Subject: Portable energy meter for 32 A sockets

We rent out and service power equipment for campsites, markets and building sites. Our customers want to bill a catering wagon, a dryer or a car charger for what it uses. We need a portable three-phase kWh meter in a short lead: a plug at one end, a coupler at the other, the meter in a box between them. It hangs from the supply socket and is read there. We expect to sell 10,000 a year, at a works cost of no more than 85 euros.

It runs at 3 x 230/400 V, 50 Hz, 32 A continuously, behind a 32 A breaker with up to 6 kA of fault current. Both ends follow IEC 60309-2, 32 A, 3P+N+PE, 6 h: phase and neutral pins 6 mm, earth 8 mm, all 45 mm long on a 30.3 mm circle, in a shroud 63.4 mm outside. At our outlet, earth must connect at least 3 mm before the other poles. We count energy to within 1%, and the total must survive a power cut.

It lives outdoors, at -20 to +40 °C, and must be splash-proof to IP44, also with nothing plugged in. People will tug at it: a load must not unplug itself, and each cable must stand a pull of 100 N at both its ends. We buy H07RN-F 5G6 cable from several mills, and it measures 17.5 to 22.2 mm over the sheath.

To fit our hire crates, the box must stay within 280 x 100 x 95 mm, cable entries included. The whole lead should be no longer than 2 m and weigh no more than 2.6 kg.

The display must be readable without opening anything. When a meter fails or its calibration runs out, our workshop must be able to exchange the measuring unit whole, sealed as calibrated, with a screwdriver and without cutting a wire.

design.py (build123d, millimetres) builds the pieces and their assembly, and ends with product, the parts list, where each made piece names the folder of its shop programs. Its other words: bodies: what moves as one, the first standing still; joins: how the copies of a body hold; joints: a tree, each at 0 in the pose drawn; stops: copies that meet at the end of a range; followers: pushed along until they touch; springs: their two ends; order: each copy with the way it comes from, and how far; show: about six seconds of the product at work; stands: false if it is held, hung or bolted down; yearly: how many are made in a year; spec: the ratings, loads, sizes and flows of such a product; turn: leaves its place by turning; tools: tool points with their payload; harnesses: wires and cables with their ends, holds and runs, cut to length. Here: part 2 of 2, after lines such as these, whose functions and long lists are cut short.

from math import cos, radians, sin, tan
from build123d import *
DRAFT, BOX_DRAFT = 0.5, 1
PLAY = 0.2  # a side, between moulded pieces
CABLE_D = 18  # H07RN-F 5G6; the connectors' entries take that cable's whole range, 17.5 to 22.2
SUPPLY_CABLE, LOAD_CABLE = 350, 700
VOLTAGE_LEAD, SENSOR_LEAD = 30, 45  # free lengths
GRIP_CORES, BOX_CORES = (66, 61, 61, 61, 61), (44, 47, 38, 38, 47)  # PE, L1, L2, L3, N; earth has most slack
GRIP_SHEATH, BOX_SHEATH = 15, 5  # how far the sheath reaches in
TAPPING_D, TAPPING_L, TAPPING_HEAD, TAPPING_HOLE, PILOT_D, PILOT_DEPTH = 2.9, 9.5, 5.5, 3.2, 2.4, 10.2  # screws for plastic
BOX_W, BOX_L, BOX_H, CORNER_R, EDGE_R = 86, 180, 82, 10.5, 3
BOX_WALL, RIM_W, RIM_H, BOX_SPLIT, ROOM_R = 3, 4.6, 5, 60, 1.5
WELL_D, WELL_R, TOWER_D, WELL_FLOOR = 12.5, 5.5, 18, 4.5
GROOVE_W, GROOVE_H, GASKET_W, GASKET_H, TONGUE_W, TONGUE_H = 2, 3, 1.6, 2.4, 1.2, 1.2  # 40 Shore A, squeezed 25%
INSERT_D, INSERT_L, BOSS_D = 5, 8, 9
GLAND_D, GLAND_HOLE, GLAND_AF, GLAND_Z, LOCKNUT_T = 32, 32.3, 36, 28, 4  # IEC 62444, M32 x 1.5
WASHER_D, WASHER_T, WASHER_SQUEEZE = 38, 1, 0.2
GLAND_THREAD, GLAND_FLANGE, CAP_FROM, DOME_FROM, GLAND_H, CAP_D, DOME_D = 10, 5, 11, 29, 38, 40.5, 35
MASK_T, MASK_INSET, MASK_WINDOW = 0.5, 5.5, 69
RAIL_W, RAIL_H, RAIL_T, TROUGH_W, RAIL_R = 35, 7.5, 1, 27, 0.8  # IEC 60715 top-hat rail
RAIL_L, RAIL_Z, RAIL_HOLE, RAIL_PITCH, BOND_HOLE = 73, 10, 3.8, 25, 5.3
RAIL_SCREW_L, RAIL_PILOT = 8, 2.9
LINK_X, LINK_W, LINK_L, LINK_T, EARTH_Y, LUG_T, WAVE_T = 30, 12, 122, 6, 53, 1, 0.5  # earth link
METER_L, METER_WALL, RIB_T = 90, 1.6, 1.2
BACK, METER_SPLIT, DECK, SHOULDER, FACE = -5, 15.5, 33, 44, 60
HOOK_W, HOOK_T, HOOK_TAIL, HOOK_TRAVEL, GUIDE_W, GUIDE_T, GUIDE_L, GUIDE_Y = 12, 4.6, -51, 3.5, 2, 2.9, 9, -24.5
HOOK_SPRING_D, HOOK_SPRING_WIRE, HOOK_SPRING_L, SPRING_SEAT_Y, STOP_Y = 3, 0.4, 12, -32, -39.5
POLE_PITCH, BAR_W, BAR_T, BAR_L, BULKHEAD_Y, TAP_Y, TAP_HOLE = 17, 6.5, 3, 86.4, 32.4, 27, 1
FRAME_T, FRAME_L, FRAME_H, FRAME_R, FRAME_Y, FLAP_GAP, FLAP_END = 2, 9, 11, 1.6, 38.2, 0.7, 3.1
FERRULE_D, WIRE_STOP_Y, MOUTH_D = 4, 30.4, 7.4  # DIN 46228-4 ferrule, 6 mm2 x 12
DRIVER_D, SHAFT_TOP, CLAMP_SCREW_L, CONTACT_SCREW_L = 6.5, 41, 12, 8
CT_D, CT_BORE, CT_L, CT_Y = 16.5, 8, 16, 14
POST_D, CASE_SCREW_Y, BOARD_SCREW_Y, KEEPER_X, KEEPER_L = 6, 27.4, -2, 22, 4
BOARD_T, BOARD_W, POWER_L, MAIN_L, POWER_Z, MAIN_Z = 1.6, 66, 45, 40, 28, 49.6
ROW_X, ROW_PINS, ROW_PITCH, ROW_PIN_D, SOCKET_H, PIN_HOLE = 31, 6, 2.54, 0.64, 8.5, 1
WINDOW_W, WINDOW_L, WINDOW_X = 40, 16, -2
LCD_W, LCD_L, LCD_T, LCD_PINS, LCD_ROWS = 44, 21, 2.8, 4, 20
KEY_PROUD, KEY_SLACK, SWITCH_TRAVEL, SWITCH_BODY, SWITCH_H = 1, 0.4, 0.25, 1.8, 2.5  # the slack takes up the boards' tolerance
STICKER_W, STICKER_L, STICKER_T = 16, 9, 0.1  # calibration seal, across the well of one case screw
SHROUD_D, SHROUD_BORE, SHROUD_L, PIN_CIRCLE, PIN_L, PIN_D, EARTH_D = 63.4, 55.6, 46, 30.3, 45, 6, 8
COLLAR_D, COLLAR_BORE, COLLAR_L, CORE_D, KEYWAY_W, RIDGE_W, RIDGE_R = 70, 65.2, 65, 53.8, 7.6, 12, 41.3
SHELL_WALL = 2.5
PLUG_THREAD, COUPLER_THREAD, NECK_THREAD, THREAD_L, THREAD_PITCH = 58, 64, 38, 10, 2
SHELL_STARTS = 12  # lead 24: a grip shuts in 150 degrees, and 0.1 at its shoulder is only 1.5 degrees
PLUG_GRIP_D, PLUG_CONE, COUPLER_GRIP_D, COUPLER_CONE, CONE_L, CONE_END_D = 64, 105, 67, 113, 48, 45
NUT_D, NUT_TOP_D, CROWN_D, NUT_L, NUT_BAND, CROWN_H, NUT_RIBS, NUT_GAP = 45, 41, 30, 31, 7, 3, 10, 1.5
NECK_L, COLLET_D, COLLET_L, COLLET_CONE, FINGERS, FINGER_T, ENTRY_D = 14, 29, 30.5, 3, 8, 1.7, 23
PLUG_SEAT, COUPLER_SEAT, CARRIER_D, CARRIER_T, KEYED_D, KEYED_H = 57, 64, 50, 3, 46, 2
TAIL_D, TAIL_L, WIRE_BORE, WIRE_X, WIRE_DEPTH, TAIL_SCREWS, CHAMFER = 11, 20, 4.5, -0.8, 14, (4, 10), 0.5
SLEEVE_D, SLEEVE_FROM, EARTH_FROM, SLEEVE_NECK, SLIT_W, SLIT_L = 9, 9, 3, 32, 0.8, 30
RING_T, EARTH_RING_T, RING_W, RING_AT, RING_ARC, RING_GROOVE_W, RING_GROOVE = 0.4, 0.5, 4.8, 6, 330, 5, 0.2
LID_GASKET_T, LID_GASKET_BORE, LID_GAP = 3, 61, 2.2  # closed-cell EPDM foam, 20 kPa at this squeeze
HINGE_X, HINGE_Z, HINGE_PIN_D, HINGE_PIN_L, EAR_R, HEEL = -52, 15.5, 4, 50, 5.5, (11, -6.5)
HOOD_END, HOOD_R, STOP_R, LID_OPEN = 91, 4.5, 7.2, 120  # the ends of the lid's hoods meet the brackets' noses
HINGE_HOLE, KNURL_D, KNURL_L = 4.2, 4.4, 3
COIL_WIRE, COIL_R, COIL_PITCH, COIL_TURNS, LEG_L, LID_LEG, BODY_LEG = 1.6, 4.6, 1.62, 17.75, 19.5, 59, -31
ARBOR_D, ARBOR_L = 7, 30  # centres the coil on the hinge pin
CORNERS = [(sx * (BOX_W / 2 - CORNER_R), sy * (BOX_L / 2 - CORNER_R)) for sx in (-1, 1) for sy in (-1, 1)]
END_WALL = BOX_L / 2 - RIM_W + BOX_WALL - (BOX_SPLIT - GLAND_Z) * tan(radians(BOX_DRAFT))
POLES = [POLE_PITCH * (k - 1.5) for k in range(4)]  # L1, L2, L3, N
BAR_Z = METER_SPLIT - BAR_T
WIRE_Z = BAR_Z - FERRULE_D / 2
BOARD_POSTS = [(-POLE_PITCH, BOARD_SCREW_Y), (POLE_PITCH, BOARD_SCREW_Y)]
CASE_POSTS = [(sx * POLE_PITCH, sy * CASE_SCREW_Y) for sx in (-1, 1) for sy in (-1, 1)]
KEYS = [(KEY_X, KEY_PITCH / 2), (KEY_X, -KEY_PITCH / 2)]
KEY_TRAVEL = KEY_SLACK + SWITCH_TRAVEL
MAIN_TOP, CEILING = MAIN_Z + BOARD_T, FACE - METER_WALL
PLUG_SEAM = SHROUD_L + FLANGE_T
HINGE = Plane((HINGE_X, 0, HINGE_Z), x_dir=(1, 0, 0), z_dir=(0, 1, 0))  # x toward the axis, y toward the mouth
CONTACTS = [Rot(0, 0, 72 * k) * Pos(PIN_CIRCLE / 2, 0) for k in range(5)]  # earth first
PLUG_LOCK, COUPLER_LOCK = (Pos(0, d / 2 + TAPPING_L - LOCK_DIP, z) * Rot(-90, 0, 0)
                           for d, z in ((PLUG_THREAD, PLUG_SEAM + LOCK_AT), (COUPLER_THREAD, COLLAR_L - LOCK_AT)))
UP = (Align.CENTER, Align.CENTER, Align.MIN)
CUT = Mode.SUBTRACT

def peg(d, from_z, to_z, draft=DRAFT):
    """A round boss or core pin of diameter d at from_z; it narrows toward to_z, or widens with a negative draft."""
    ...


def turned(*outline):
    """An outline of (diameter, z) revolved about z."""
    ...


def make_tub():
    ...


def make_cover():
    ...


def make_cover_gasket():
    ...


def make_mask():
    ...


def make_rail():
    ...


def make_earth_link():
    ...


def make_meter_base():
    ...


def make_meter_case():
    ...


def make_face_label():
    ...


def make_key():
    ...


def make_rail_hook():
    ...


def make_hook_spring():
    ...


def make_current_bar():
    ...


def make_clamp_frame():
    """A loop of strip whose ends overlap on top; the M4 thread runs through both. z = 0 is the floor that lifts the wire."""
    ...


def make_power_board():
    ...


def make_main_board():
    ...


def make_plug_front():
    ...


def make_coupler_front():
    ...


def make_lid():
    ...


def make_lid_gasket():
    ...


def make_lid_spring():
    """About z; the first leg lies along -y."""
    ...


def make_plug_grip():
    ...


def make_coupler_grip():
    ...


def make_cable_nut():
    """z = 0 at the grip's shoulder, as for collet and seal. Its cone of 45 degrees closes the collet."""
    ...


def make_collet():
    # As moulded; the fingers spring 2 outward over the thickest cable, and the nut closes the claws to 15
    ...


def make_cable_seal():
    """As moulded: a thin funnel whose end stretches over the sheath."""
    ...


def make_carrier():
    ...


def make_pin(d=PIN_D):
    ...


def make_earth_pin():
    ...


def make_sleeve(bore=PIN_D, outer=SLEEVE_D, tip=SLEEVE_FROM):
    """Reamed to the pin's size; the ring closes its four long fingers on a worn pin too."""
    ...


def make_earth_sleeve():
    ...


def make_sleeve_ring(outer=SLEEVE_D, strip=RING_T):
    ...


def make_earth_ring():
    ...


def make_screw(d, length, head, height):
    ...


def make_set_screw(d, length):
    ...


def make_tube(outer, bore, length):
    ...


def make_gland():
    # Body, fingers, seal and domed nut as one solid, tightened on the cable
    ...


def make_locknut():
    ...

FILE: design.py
def make_hinge_pin():
    with BuildPart() as pin:
        Cylinder(HINGE_PIN_D / 2, HINGE_PIN_L, align=UP)
        chamfer(pin.edges().group_by(Axis.Z)[0], 0.4)
        add(peg(HINGE_HOLE + 0.06, HINGE_PIN_L - KNURL_L, HINGE_PIN_L, 0))  # the knurl, without the teeth that cut into the ear
    return pin.part


def make_pin_row():
    spacer = MAIN_Z - SOCKET_H - POWER_Z - BOARD_T
    with BuildPart() as row:
        Box(ROW_PITCH, ROW_PINS * ROW_PITCH, spacer, align=UP)
        with GridLocations(0, ROW_PITCH, 1, ROW_PINS):
            add(peg(ROW_PIN_D, -3, spacer + 6, 0))
    return row.part


def make_socket_row():
    with BuildPart() as row:
        Box(ROW_PITCH, ROW_PINS * ROW_PITCH, SOCKET_H, align=UP)
        with GridLocations(0, ROW_PITCH, 1, ROW_PINS):
            add(peg(ROW_PIN_D, SOCKET_H, SOCKET_H + 3, 0))
            add(peg(ROW_PIN_D - 0.02, 0, 6.5, 0), mode=CUT)
    return row.part


def make_display():
    with BuildPart() as display:
        with Locations((0, 0, CEILING - 0.5 - LCD_T)):
            Box(LCD_W, LCD_L, LCD_T, align=UP)
        with GridLocations(ROW_PITCH, LCD_ROWS, LCD_PINS, 2):
            add(peg(ROW_PIN_D, MAIN_Z - 1, CEILING - LCD_T, 0))
        with GridLocations(LCD_W - 2, LCD_L - 2, 2, 2):  # the feet of its frame
            add(peg(1.8, MAIN_TOP, CEILING - LCD_T, 0))
    return display.part


def make_switch():
    with BuildPart() as switch:
        Box(3.2, 4.2, SWITCH_BODY, align=UP)
        add(peg(2.3, 1 - SWITCH_TRAVEL, SWITCH_BODY, 0), mode=CUT)
    return switch.part


def make_plunger():
    return peg(2.2, 1, SWITCH_H, 0)


def make_seal_sticker():
    with BuildPart() as sticker:
        with BuildSketch():
            RectangleRounded(STICKER_W, STICKER_L, 1)
        extrude(amount=STICKER_T)
    return sticker.part



BOX = Pos(0, BOX_H, 127) * Rot(90, 0, 0)
PLUG = Pos(108, 119, 19) * Rot(0, 0, -10) * Rot(-21, 0, 0) * Rot(0, 4.5, 0)
COUPLER = Pos(290, 127, 19.5) * Rot(0, 0, -10) * Rot(-21, 0, 0) * Rot(0, -5.5, 0) * Rot(0, 0, -12)
METER = BOX * Pos(0, 0, RAIL_Z + RAIL_H)
GLANDS = [BOX * Rot(0, 0, turn) * Pos(0, END_WALL, GLAND_Z) * Rot(-90 - BOX_DRAFT, 0, 0) for turn in (0, 180)]
EARTH_POINTS = [BOX * Pos(LINK_X, y, RAIL_Z + under) for y, under in ((EARTH_Y, LUG_T), (-EARTH_Y, LUG_T), (0, RAIL_T))]
TERMINALS = [METER * Pos(x, side * FRAME_Y) for side in (1, -1) for x in POLES]
SEATS = [PLUG * Pos(0, 0, PLUG_SEAT), COUPLER * Pos(0, 0, COUPLER_SEAT)]
NECKS = [PLUG * Pos(0, 0, PLUG_CONE + CONE_L), COUPLER * Pos(0, 0, COUPLER_CONE + CONE_L)]
LOCKS = [PLUG * PLUG_LOCK, COUPLER * COUPLER_LOCK]
PIVOT = COUPLER * HINGE.location
COIL = PIVOT * Rot(0, 0, BODY_LEG + 90) * Pos(0, 0, -COIL_PITCH * COIL_TURNS / 2)
HOOK_SPRING = METER * Pos(0, SPRING_SEAT_Y, -HOOK_SPRING_D / 2 - 0.1) * Rot(-90, 0, 0)

if __name__ == "__main__":
    tapping = make_screw(TAPPING_D, TAPPING_L, TAPPING_HEAD, 2.4)
    long_m4, set_screw = make_screw(4, CLAMP_SCREW_L, 8, 3.1), make_set_screw(4, CONTACT_SCREW_L)
    m5, wave_washer, rail_screw = make_screw(5, 8, 9.5, 3.7), make_tube(10, 5.3, WAVE_T), make_screw(3.5, RAIL_SCREW_L, 6.6, 2.9)
    washer, transformer = make_tube(WASHER_D, GLAND_D, WASHER_T + WASHER_SQUEEZE), make_tube(CT_D, CT_BORE, CT_L)
    insert = turned((4, 0), (INSERT_D, 0), (INSERT_D, -INSERT_L), (4, -INSERT_L))
    gland, locknut = make_gland(), make_locknut()
    pin_row, socket_row, switch, plunger = make_pin_row(), make_socket_row(), make_switch(), make_plunger()
    bar, frame, key = make_current_bar(), make_clamp_frame(), make_key()
    pin, sleeve, ring, carrier = make_pin(), make_sleeve(), make_sleeve_ring(), make_carrier()
    nut, collet, seal = make_cable_nut(), make_collet(), make_cable_seal()
    assembly = Compound(children=[
        BOX * make_tub(),  # Tub-1
        BOX * make_cover(),  # Cover-1
        BOX * Pos(0, 0, BOX_SPLIT + GROOVE_H - GASKET_H) * make_cover_gasket(),  # Cover gasket-1
        BOX * Pos(0, 0, BOX_H - BOX_WALL - MASK_T) * make_mask(),  # Mask-1
        *[BOX * Pos(x, y, BOX_SPLIT) * insert for x, y in CORNERS],  # Insert
        *[BOX * Pos(x, y, BOX_SPLIT + WELL_FLOOR) * long_m4 for x, y in CORNERS],  # Cover screw
        *[place * washer for place in GLANDS],  # Gland washer
        *[place * Pos(0, 0, WASHER_T) * gland for place in GLANDS],  # Gland
        *[place * Pos(0, 0, -BOX_WALL - LOCKNUT_T) * locknut for place in GLANDS],  # Locknut
        BOX * Pos(0, 0, RAIL_Z) * make_rail(),  # Rail-1
        *[BOX * Pos(side * RAIL_PITCH / 2, 0, RAIL_Z + RAIL_T) * rail_screw for side in (-1, 1)],  # Rail screw
        BOX * Pos(LINK_X, 0, RAIL_Z - LINK_T) * make_earth_link(),  # Earth link-1
        *[place * wave_washer for place in EARTH_POINTS],  # Earth washer
        *[place * Pos(0, 0, WAVE_T) * m5 for place in EARTH_POINTS],  # Earth screw
        METER * make_meter_base(),  # Meter base-1
        METER * make_meter_case(),  # Meter case-1
        METER * Pos(0, 0, FACE) * make_face_label(),  # Face label-1
        METER * Pos(POLE_PITCH, CASE_SCREW_Y, SHOULDER) * make_seal_sticker(),  # Seal sticker-1
        METER * make_rail_hook(),  # Rail hook-1
        HOOK_SPRING * make_hook_spring(),  # Hook spring-1
        METER * Pos(0, STOP_Y) * Rot(180, 0, 0) * tapping,  # Stop screw-1
        *[METER * Pos(x, 0, BAR_Z) * bar for x in POLES],  # Current bar
        *[METER * Pos(x, CT_Y + CT_L / 2, BAR_Z + BAR_T / 2) * Rot(90, 0, 0) * transformer for x in POLES[:3]],  # Current transformer
        *[place * Pos(0, 0, BAR_Z - FERRULE_D) * frame for place in TERMINALS],  # Clamp frame
        *[place * Pos(0, 0, METER_SPLIT + CLAMP_SCREW_L) * long_m4 for place in TERMINALS],  # Clamp screw
        METER * Pos(0, 0, POWER_Z) * make_power_board(),  # Power board-1
        METER * Pos(0, 0, MAIN_Z) * make_main_board(),  # Main board-1
        *[METER * Pos(x, y, POWER_Z + BOARD_T) * tapping for x, y in BOARD_POSTS],  # Board screw
        *[METER * Pos(x, y, POWER_Z + METER_WALL) * tapping for x, y in CASE_POSTS],  # Case screw
        *[METER * Pos(x, 0, POWER_Z + BOARD_T) * pin_row for x in (-ROW_X, ROW_X)],  # Pin row
        *[METER * Pos(x, 0, MAIN_Z - SOCKET_H) * socket_row for x in (-ROW_X, ROW_X)],  # Socket row
        METER * Pos(WINDOW_X, 0) * make_display(),  # Display-1
        *[METER * Pos(x, y, MAIN_TOP) * switch for x, y in KEYS],  # Switch
        *[METER * Pos(x, y, MAIN_TOP) * plunger for x, y in KEYS],  # Switch plunger
        *[METER * Pos(x, y) * key for x, y in KEYS],  # Key
        PLUG * make_plug_front(),  # Plug front-1
        PLUG * make_plug_grip(),  # Plug grip-1
        PLUG * CONTACTS[0] * make_earth_pin(),  # Earth pin-1
        *[PLUG * place * pin for place in CONTACTS[1:]],  # Pin
        COUPLER * make_coupler_front(),  # Coupler front-1
        COUPLER * make_coupler_grip(),  # Coupler grip-1
        COUPLER * CONTACTS[0] * make_earth_sleeve(),  # Earth sleeve-1
        COUPLER * CONTACTS[0] * Pos(0, 0, EARTH_FROM + RING_AT) * make_earth_ring(),  # Earth ring-1
        *[COUPLER * place * sleeve for place in CONTACTS[1:]],  # Sleeve
        *[COUPLER * place * Pos(0, 0, SLEEVE_FROM + RING_AT) * ring for place in CONTACTS[1:]],  # Sleeve ring
        COUPLER * make_lid(),  # Lid-1
        COUPLER * Pos(0, 0, -LID_GAP) * make_lid_gasket(),  # Lid gasket-1
        PIVOT * Pos(0, 0, -HINGE_PIN_L / 2) * make_hinge_pin(),  # Hinge pin-1
        COIL * make_lid_spring(),  # Lid spring-1
        PIVOT * Pos(0, 0, -ARBOR_L / 2) * make_tube(ARBOR_D, HINGE_HOLE, ARBOR_L),  # Arbor-1
        *[place * tapping for place in LOCKS],  # Lock screw
        *[seat * carrier for seat in SEATS],  # Carrier
        *[seat * Pos(0, 0, CARRIER_T) * tapping for seat in SEATS],  # Carrier screw
        *[seat * place * Pos(WIRE_X - WIRE_BORE / 2 + FERRULE_D + CONTACT_SCREW_L, 0, TAIL_L - back) * Rot(0, 90, 0) * set_screw
          for seat in SEATS for place in CONTACTS for back in TAIL_SCREWS],  # Contact screw
        *[neck * seal for neck in NECKS],  # Cable seal
        *[neck * collet for neck in NECKS],  # Collet
        *[neck * nut for neck in NECKS],  # Cable nut
    ])


# ---- Product

def at(place, x=0, y=0, z=0):
    return list((place * Pos(x, y, z)).position)


def way(place, x=0, y=0, z=0):
    return list((Vector(at(place, x, y, z)) - place.position).normalized())


def copies(piece, last, first=1):
    return [f"{piece}-{k}" for k in range(first, last + 1)]


def made(piece, material, finish, **more):
    return {piece: {"folder": piece.lower().replace(" ", "_"), "material": material, "finish": finish, **more}}


def thread(male, d, pitch, from_z, to_z):
    return {"male": male, "d": d, "pitch": pitch, "from": [0, 0, from_z], "to": [0, 0, to_z]}


def shell_thread(male, d, from_z, to_z):
    return {**thread(male, d, THREAD_PITCH, from_z, to_z), "starts": SHELL_STARTS}


def put(names, place, travel, toward=(0, 0, 1)):
    return {"put": [names] if isinstance(names, str) else names, "from": way(place, *toward), "travel": travel}


def neck_thread(cone):
    return thread(True, NECK_THREAD, THREAD_PITCH, cone + CONE_L, cone + CONE_L + NECK_L)


PINS, SLEEVES, RINGS = ["Earth pin-1", *copies("Pin", 4)], ["Earth sleeve-1", *copies("Sleeve", 4)], ["Earth ring-1", *copies("Sleeve ring", 4)]
# Amps of a balanced load. The neutral's path is built like a phase's; when it carries 32 A, one phase at least is idle
CORES = [("PE", "green-yellow", 0), ("L1", "brown", 32), ("L2", "black", 32), ("L3", "grey", 32), ("N", "blue", 0)]


def lead(name, n, contacts, length, *bows):
    """Cable n with its five cores, from a connector to one end of the box. The plug's poles mirror the coupler's."""
    seat, neck, gland, side = SEATS[n - 1], NECKS[n - 1], GLANDS[n - 1], 1 if n == 1 else -1
    ends = {"grip": {"by": "strip", "at": at(neck, z=-GRIP_SHEATH), "along": way(neck, z=1)},
            "box": {"by": "strip", "at": at(gland, z=-BOX_SHEATH), "along": way(gland, z=1)},
            "box PE": {"on": "Earth link-1", "by": "ring M5", "at": at(BOX, LINK_X, side * EARTH_Y, RAIL_Z), "out": way(BOX, -2, side), "row": way(BOX, z=1)}}
    runs, wires = [["grip", GRIP_SHEATH + COLLET_L - 2.5, "collet", length, *bows, "gland", DOME_FROM + BOX_SHEATH + PLAY, "box"]], []
    for k, (net, colour, amps) in enumerate(CORES):
        ends[f"grip {net}"] = {"on": contacts[-side * k], "by": "ferrule", "at": at(seat * CONTACTS[-side * k], WIRE_X, 0, TAIL_L), "out": way(seat, z=1)}
        if k:
            ends[f"box {net}"] = {"on": f"Current bar-{k}", "by": "ferrule", "at": at(METER, POLES[k - 1], side * BAR_L / 2, WIRE_Z), "out": way(METER, y=side),
                                  "after": f"Earth screw-{n}"}
        for end, free in (("grip", GRIP_CORES[k]), ("box", BOX_CORES[k])):
            runs.append([end, free, f"{end} {net}"])
            wires.append([net, f"{end}.{k + 1}", f"{end} {net}.1", f"6 mm2 flex {colour}", amps])
    return {"name": name, "after": "@plug" if n == 1 else "@coupler", "ends": ends, "runs": runs, "wires": wires,
            "holds": {"collet": {"by": f"Collet-{n}", "at": at(neck, z=COLLET_L - 1), "along": way(neck, z=1)},
                      "gland": {"by": f"Gland-{n}", "at": at(gland, z=DOME_FROM), "along": way(gland, z=1)}},
            "cables": [{"kind": "5x6 rubber cable", "d": CABLE_D, "from": "grip", "to": "box",
                        "cores": [[net, str(k), str(k), colour, amps] for k, (net, colour, amps) in enumerate(CORES, 1)]}]}


def voltage_lead(k):
    """Hooked through the bar's hole and soldered while the bar is still bare."""
    net, colour, _ = CORES[k]
    return {"name": f"Voltage lead {net}", "after": f"Current bar-{k}", "runs": [["bar", VOLTAGE_LEAD, "board"]],
            "ends": {"bar": {"on": f"Current bar-{k}", "by": "solder", "at": at(METER, POLES[k - 1], TAP_Y, METER_SPLIT), "out": way(METER, z=1)},
                     "board": {"board": "Power board-1", "ref": f"J{k}", "out": way(METER, z=1), "after": "Board screw-2"}},
            "wires": [[net if k < 4 else "N>GND", "bar.1", "board.1", f"AWG24 PTFE {colour}", 0.01]]}


def sensor_lead(k):
    return {"name": f"Sensor lead L{k}", "after": "Board screw-2", "runs": [{"via": ["sensor", SENSOR_LEAD, "board"], "cover": "twisted"}],
            "ends": {"sensor": {"on": f"Current transformer-{k}", "by": "lead", "out": way(METER, y=-1), "row": way(METER, x=1), "pitch": 1,
                                "at": at(METER, POLES[k - 1], CT_Y - CT_L / 2, METER_SPLIT + 5)},
                     "board": {"board": "Power board-1", "ref": f"J{k + 4}", "keyed": "by the lead's colour"}},
            "wires": [[f"I{k}", "sensor.1", "board.1", f"AWG28 PTFE {CORES[k][1]}", 0.02], ["GND", "sensor.2", "board.2", "AWG28 PTFE white", 0.02]]}


def connector_back(n):
    """The steps that plug and coupler share once the contacts stand in the front."""
    # The contact screws, like the meter's clamp screws, are only started here, and tightened on the ferrules later
    seat, first = SEATS[n - 1], 10 * n - 9
    return [put(f"Carrier-{n}", seat, 30), put(f"Carrier screw-{n}", seat, 35),
            *[put(copies("Contact screw", first + 2 * k + 1, first + 2 * k), seat * place, 12, (1, 0, 0)) for k, place in enumerate(CONTACTS)]]


def strain_relief(n, grip):
    # Nut, collet, seal and grip wait on the cable, onto which they were slid before its cores were connected
    neck = NECKS[n - 1]
    return [put(grip, neck, 50), put(f"Lock screw-{n}", LOCKS[n - 1], 12),
            put(f"Cable seal-{n}", neck, 20), put(f"Collet-{n}", neck, 30), put(f"Cable nut-{n}", neck, 35)]


RED, GREY, LIGHT = "#9c1016 plastic", "#a2a2a2 plastic", "#dcdcde plastic"
product = {
    "name": "Portable three-phase energy meter, 32 A, with CEE plug and coupler",
    "yearly": 10000,
    "pieces": {
        **made("Tub", "PC V0", LIGHT), **made("Cover", "PC V0", "clear"),
        **made("Cover gasket", "silicone", "white rubber"), **made("Mask", "PC V0", LIGHT),
        **made("Rail", "galvanised steel DX51D", "zinc steel"), **made("Earth link", "brass C360", "brass"),
        **made("Meter base", "PC-ABS V0", "#b4b2aa plastic"), **made("Meter case", "PC-ABS V0", "#b4b2aa plastic"),
        **made("Face label", "PET", "#0090d6 plastic"), **made("Key", "PC-ABS V0", "#8a8a84 plastic"),
        **made("Rail hook", "acetal (POM)", "black plastic"), **made("Hook spring", "stainless steel 304", "stainless steel"),
        **made("Current bar", "copper ETP", "tin"), **made("Clamp frame", "steel DC01", "zinc steel"),
        **made("Power board", "FR4", "green plastic"), **made("Main board", "FR4", "green plastic"),
        **made("Plug front", "PA6 V0", RED, threads=[shell_thread(True, PLUG_THREAD, PLUG_SEAM, PLUG_SEAM + THREAD_L)]),
        **made("Plug grip", "PA6 V0", RED, threads=[shell_thread(False, PLUG_THREAD, PLUG_SEAM, PLUG_SEAM + THREAD_L + 1), neck_thread(PLUG_CONE)]),
        **made("Coupler front", "PA6 V0", RED, threads=[shell_thread(False, COUPLER_THREAD, COLLAR_L, SHROUD_L + SHELL_WALL)]),
        **made("Coupler grip", "PA6 V0", RED, threads=[shell_thread(True, COUPLER_THREAD, COLLAR_L, COLLAR_L - THREAD_L), neck_thread(COUPLER_CONE)]),
        **made("Cable nut", "PA6 V0", GREY, threads=[thread(False, NECK_THREAD, THREAD_PITCH, NUT_GAP, NECK_L + 2)]),
        **made("Collet", "PA6", GREY), **made("Cable seal", "rubber EPDM", "black rubber"), **made("Carrier", "PA6-GF30 V0", "white plastic"),
        **made("Pin", "brass C360", "nickel"), **made("Earth pin", "brass C360", "nickel"),
        **made("Sleeve", "brass C360", "brass"), **made("Earth sleeve", "brass C360", "brass"),
        **made("Sleeve ring", "stainless spring steel 301", "stainless steel", flexible=True),
        **made("Earth ring", "stainless spring steel 301", "stainless steel", flexible=True),
        **made("Lid", "PA6 V0", RED), **made("Lid gasket", "foam", "black rubber"),
        **made("Lid spring", "stainless spring steel 301", "stainless steel"),
        "Insert": {"bought": "INSERT M4x8"}, "Cover screw": {"bought": "ISO7045 M4x12", "material": "stainless steel 304", "finish": "stainless steel"},
        "Rail screw": {"bought": "TAPPING 3.5x8"}, "Earth screw": {"bought": "ISO7045 M5x8"}, "Earth washer": {"bought": "DIN137 M5"},
        "Clamp screw": {"bought": "ISO7045 M4x12"}, "Contact screw": {"bought": "ISO4026 M4x8", "finish": "zinc steel"},
        **{f"{use} screw": {"bought": "TAPPING 2.9x9.5"} for use in ("Stop", "Board", "Case", "Carrier", "Lock")},
        "Hinge pin": {"bought": f"hinge pin 4 x 50, one end knurled to {KNURL_D}", "material": "stainless steel 304", "finish": "stainless steel", "grams": 5},
        "Arbor": {"bought": "spacer tube 7 x 4.2 x 30", "material": "PA6", "finish": "black plastic", "grams": 0.8},
        "Gland": {"bought": "cable gland M32 x 1.5 with strain relief, 11 to 21 mm, IP68", "material": "PA6", "finish": "#828282 plastic", "grams": 28,
                  "threads": [thread(True, GLAND_D, 1.5, 0, -GLAND_THREAD)]},
        "Gland washer": {"bought": "sealing washer M32", "material": "rubber CR", "finish": "grey rubber", "grams": 0.5},
        "Locknut": {"bought": "gland locknut M32 x 1.5", "material": "brass", "finish": "nickel", "grams": 11, "threads": [thread(False, GLAND_D, 1.5, 0, LOCKNUT_T)]},
        "Current transformer": {"bought": "ring current sensor 80 A, 2500:1, class 0.1, with leads", "material": "PBT", "finish": "black plastic", "grams": 12},
        "Display": {"bought": "seven-digit LCD 44 x 21, chip on glass, I2C, 5 V", "material": "glass", "finish": "#8d99a2 plastic", "grams": 6},
        "Pin row": {"bought": "stacking header 1 x 6, 2.54, tinned brass pins", "material": "PBT", "finish": "black plastic", "grams": 1},
        "Socket row": {"bought": "socket strip 1 x 6, 2.54, tinned bronze contacts", "material": "PBT", "finish": "black plastic", "grams": 0.6},
        **{part: {"bought": "tactile switch 4.2 x 3.2, 1.6 N", "finish": "black plastic", "grams": 0.05} for part in ("Switch", "Switch plunger")},
        "Seal sticker": {"bought": "numbered seal sticker 16 x 9, tears when lifted", "finish": "white plastic", "grams": 0.02},
    },
    "bodies": {"frame": ["Tub-1"], "lid": ["Lid-1", "Lid gasket-1", "Hinge pin-1"], "hook": ["Rail hook-1"],
               **{f"key {k}": [f"Key-{k}"] for k in (1, 2)}, **{f"switch {k}": [f"Switch plunger-{k}"] for k in (1, 2)}},
    "joins": [["Mask-1", "Cover-1", "glue"], ["Face label-1", "Meter case-1", "glue"],
              ["Seal sticker-1", "Meter case-1", "glue"], ["Lid gasket-1", "Lid-1", "glue"],  # all self-adhesive
              ["Hinge pin-1", "Lid-1", "press"], ["Display-1", "Main board-1", "solder"],
              *[[insert, "Tub-1", "press"] for insert in copies("Insert", 4)],  # knurled, and melted in
              *[[ring, sleeve, "snap"] for ring, sleeve in zip(RINGS, SLEEVES)],
              *[[ct, "Meter base-1", "glue"] for ct in copies("Current transformer", 3)],
              *[join for k in (1, 2) for join in ([f"Pin row-{k}", "Power board-1", "solder"], [f"Socket row-{k}", "Main board-1", "solder"],
                                                  [f"Switch-{k}", "Main board-1", "solder"])],
              *[[f"Pin row-{k}", f"Socket row-{k}", "press"] for k in (1, 2)]],  # plugged: sprung contacts grip the pins
    "joints": [{"name": "lid", "type": "hinge", "on": "frame", "moves": "lid", "at": at(PIVOT), "axis": way(PIVOT, z=1), "range": [0, LID_OPEN]},
               {"name": "hook", "type": "slide", "on": "frame", "moves": "hook", "at": at(HOOK_SPRING), "axis": way(METER, y=-1), "range": [0, HOOK_TRAVEL]},
               *[{"name": f"{body} {k}", "type": "slide", "on": "frame", "moves": f"{body} {k}", "at": at(METER, x, y, z), "axis": way(METER, z=-1), "range": [0, travel]}
                 for body, z, travel in (("key", FACE, KEY_TRAVEL), ("switch", MAIN_TOP, SWITCH_TRAVEL)) for k, (x, y) in enumerate(KEYS, 1)]],
    "followers": [{"joint": f"switch {k}", "between": [f"Switch plunger-{k}", f"Key-{k}"], "toward": -1} for k in (1, 2)],
    "stops": [{"joint": "lid", "at": 0, "between": ["Lid gasket-1", "Coupler front-1"]},
              {"joint": "lid", "at": LID_OPEN, "between": ["Lid-1", "Coupler front-1"]},
              # Off the rail the screw stops the hook; on it, the hook's face meets the rail's lip as well
              *[{"joint": "hook", "at": end, "between": ["Rail hook-1", "Stop screw-1"]} for end in (0, HOOK_TRAVEL)],
              *[stop for k in (1, 2) for stop in ({"joint": f"key {k}", "at": 0, "between": [f"Key-{k}", "Meter case-1"]},
                                                  {"joint": f"key {k}", "at": KEY_TRAVEL, "between": [f"Key-{k}", f"Switch plunger-{k}"]})]],
    "springs": [{"copy": "Hook spring-1", "from": ["frame", at(HOOK_SPRING)], "to": ["hook", at(HOOK_SPRING, z=HOOK_SPRING_L)]},
                {"copy": "Lid spring-1", "from": ["frame", at(COIL, COIL_R, -LEG_L)], "to": ["lid", at(COIL, LEG_L, -COIL_R, COIL_PITCH * COIL_TURNS)]}],
    "harnesses": [*[voltage_lead(k) for k in (1, 2, 3, 4)], *[sensor_lead(k) for k in (1, 2, 3)],
                  lead("Supply lead", 1, PINS, SUPPLY_CABLE, [70, 135, 320]),
                  lead("Load lead", 2, SLEEVES, LOAD_CABLE, [225, 220, 260], [150, 200, 110], [70, 115, -65])],
    "order": [
        {"group": "power", "steps": [put("Power board-1", METER, 0), put(copies("Pin row", 2), METER, 10)]},
        {"group": "main", "steps": [put("Main board-1", METER, 0), put(copies("Socket row", 2), METER, 10, (0, 0, -1)), put("Display-1", METER, 10),
                                    *[put([f"Switch-{k}", f"Switch plunger-{k}"], METER, 10) for k in (1, 2)]]},
        *[{"group": f"pole {k}", "steps": [
            put(f"Current bar-{k}", METER, 0), *([put(f"Current transformer-{k}", METER, 70, (0, -1, 0))] if k < 4 else []),
            put(f"Clamp frame-{k}", METER, 15, (0, 1, 0)), put(f"Clamp frame-{k + 4}", METER, 15, (0, -1, 0)),
            put([f"Clamp screw-{k}", f"Clamp screw-{k + 4}"], METER, 15)]} for k in range(1, 5)],
        {"group": "meter", "steps": [
            put("Meter base-1", METER, 0), put("Hook spring-1", METER, 10, (0, 0, -1)),
            {"put": ["Rail hook-1"], "path": [list(Vector(way(METER, y=1)) * (GUIDE_L + 0.5)), list(Vector(way(METER, z=-1)) * 10)]},
            put("Stop screw-1", METER, 20, (0, 0, -1)), *[put(f"@pole {k}", METER, 40) for k in range(1, 5)],
            put("@power", METER, 20), put(copies("Board screw", 2), METER, 30), put("@main", METER, 20),
            {"group": "case", "steps": [put("Meter case-1", METER, 0), put(copies("Key", 2), METER, 50, (0, 0, -1))]},
            put("@case", METER, 55), put(copies("Case screw", 4), METER, 45), put("Face label-1", METER, 10), put("Seal sticker-1", METER, 10)]},
        {"group": "tub", "steps": [
            put("Tub-1", BOX, 0), put(copies("Insert", 4), BOX, 12), put("Earth link-1", BOX, 70), put("Rail-1", BOX, 70),
            put("Earth washer-3", BOX, 70), put([*copies("Rail screw", 2), "Earth screw-3"], BOX, 70),
            *[step for k, place in enumerate(GLANDS, 1) for step in (
                put(f"Gland washer-{k}", place, 10), put(f"Gland-{k}", place, 15), put(f"Locknut-{k}", place, 10, (0, 0, -1)))]]},
        put("@tub", BOX, 0),
        {"put": ["@meter"], "turn": {"at": at(METER, y=RAIL_W / 2), "axis": way(METER, x=-1), "angle": 5},
         "path": [list(Vector(way(METER, y=1)) * 1.7), list(Vector(way(METER, z=1)) * 70)]},
        {"group": "plug", "steps": [put("Plug front-1", PLUG, 0), put(PINS, PLUG, 65), *connector_back(1)]},
        *[{"group": f"contact {k}", "steps": [put(SLEEVES[k], COUPLER, 0), put(RINGS[k], COUPLER, 12, (0, 0, -1))]} for k in range(5)],
        {"group": "coupler", "steps": [
            put("Coupler front-1", COUPLER, 0), *[put(f"@contact {k}", COUPLER, 70) for k in range(5)], *connector_back(2),
            {"group": "lid", "steps": [put("Lid-1", COUPLER, 0), put("Lid gasket-1", COUPLER, 30)]},
            {"group": "coil", "steps": [put("Lid spring-1", PIVOT, 0), put("Arbor-1", PIVOT, 35)]},
            put("@lid", COUPLER, 35, (0, 0, -1)), put("@coil", COUPLER, 30, (-1, 0, 0)), put("Hinge pin-1", PIVOT, 55)]},
        put("@plug", PLUG, 30, (0, 0, -1)), *strain_relief(1, "Plug grip-1"),
        put("@coupler", COUPLER, 30, (0, 0, -1)), *strain_relief(2, "Coupler grip-1"),
        put(copies("Earth washer", 2), BOX, 70), put(copies("Earth screw", 2), BOX, 70),
        {"group": "cover", "steps": [put("Cover-1", BOX, 0), put("Mask-1", BOX, 25, (0, 0, -1)), put("Cover gasket-1", BOX, 10, (0, 0, -1))]},
        put("@cover", BOX, 30), put(copies("Cover screw", 4), BOX, 35)],
    "show": [{"move": {"lid": 110}, "seconds": 1.5}, {"light": True, "seconds": 1.5}, {"move": {"lid": 0}, "seconds": 1}, {"light": True, "seconds": 2}],
    "stands": False,  # it hangs or lies in a run of cable
    "spec": {"mates": [["Plug front-1", "CEE 32 5 plug", at(PLUG, z=SHROUD_L), way(PLUG, z=1)],
                       ["Coupler front-1", "CEE 32 5 socket", at(COUPLER, z=EARTH_FROM - SHELL_WALL), way(COUPLER, z=-1)],
                       ["Rail-1", "DIN rail"], ["Meter base-1", "DIN foot", at(METER), way(METER, z=1)],
                       ["Tub-1", "gland hole M32", at(GLANDS[0]), way(GLANDS[0], z=1)], ["Gland-1", "gland M32"]],
             # The meter is unwired and tilted off its teeth before it is lifted
             "swap": {"pull": way(METER, z=1), "grip": "Meter case-1", "release": "hook", "live": False, "tools": True},
             "loads": [{"on": f"Gland-{k}", "newtons": 100, "way": way(place, z=1), "at": at(place, z=DOME_FROM)} for k, place in enumerate(GLANDS, 1)],
             # The supply's 32 A breaker clears faults. Watts and grams count the cables: 3 W arise in the box, and 750 g are wire.
             "volts": 400, "amps": 32, "hz": 50, "ka": 6, "watts_lost": 19, "ip": "IP44", "grams": 2300},
}
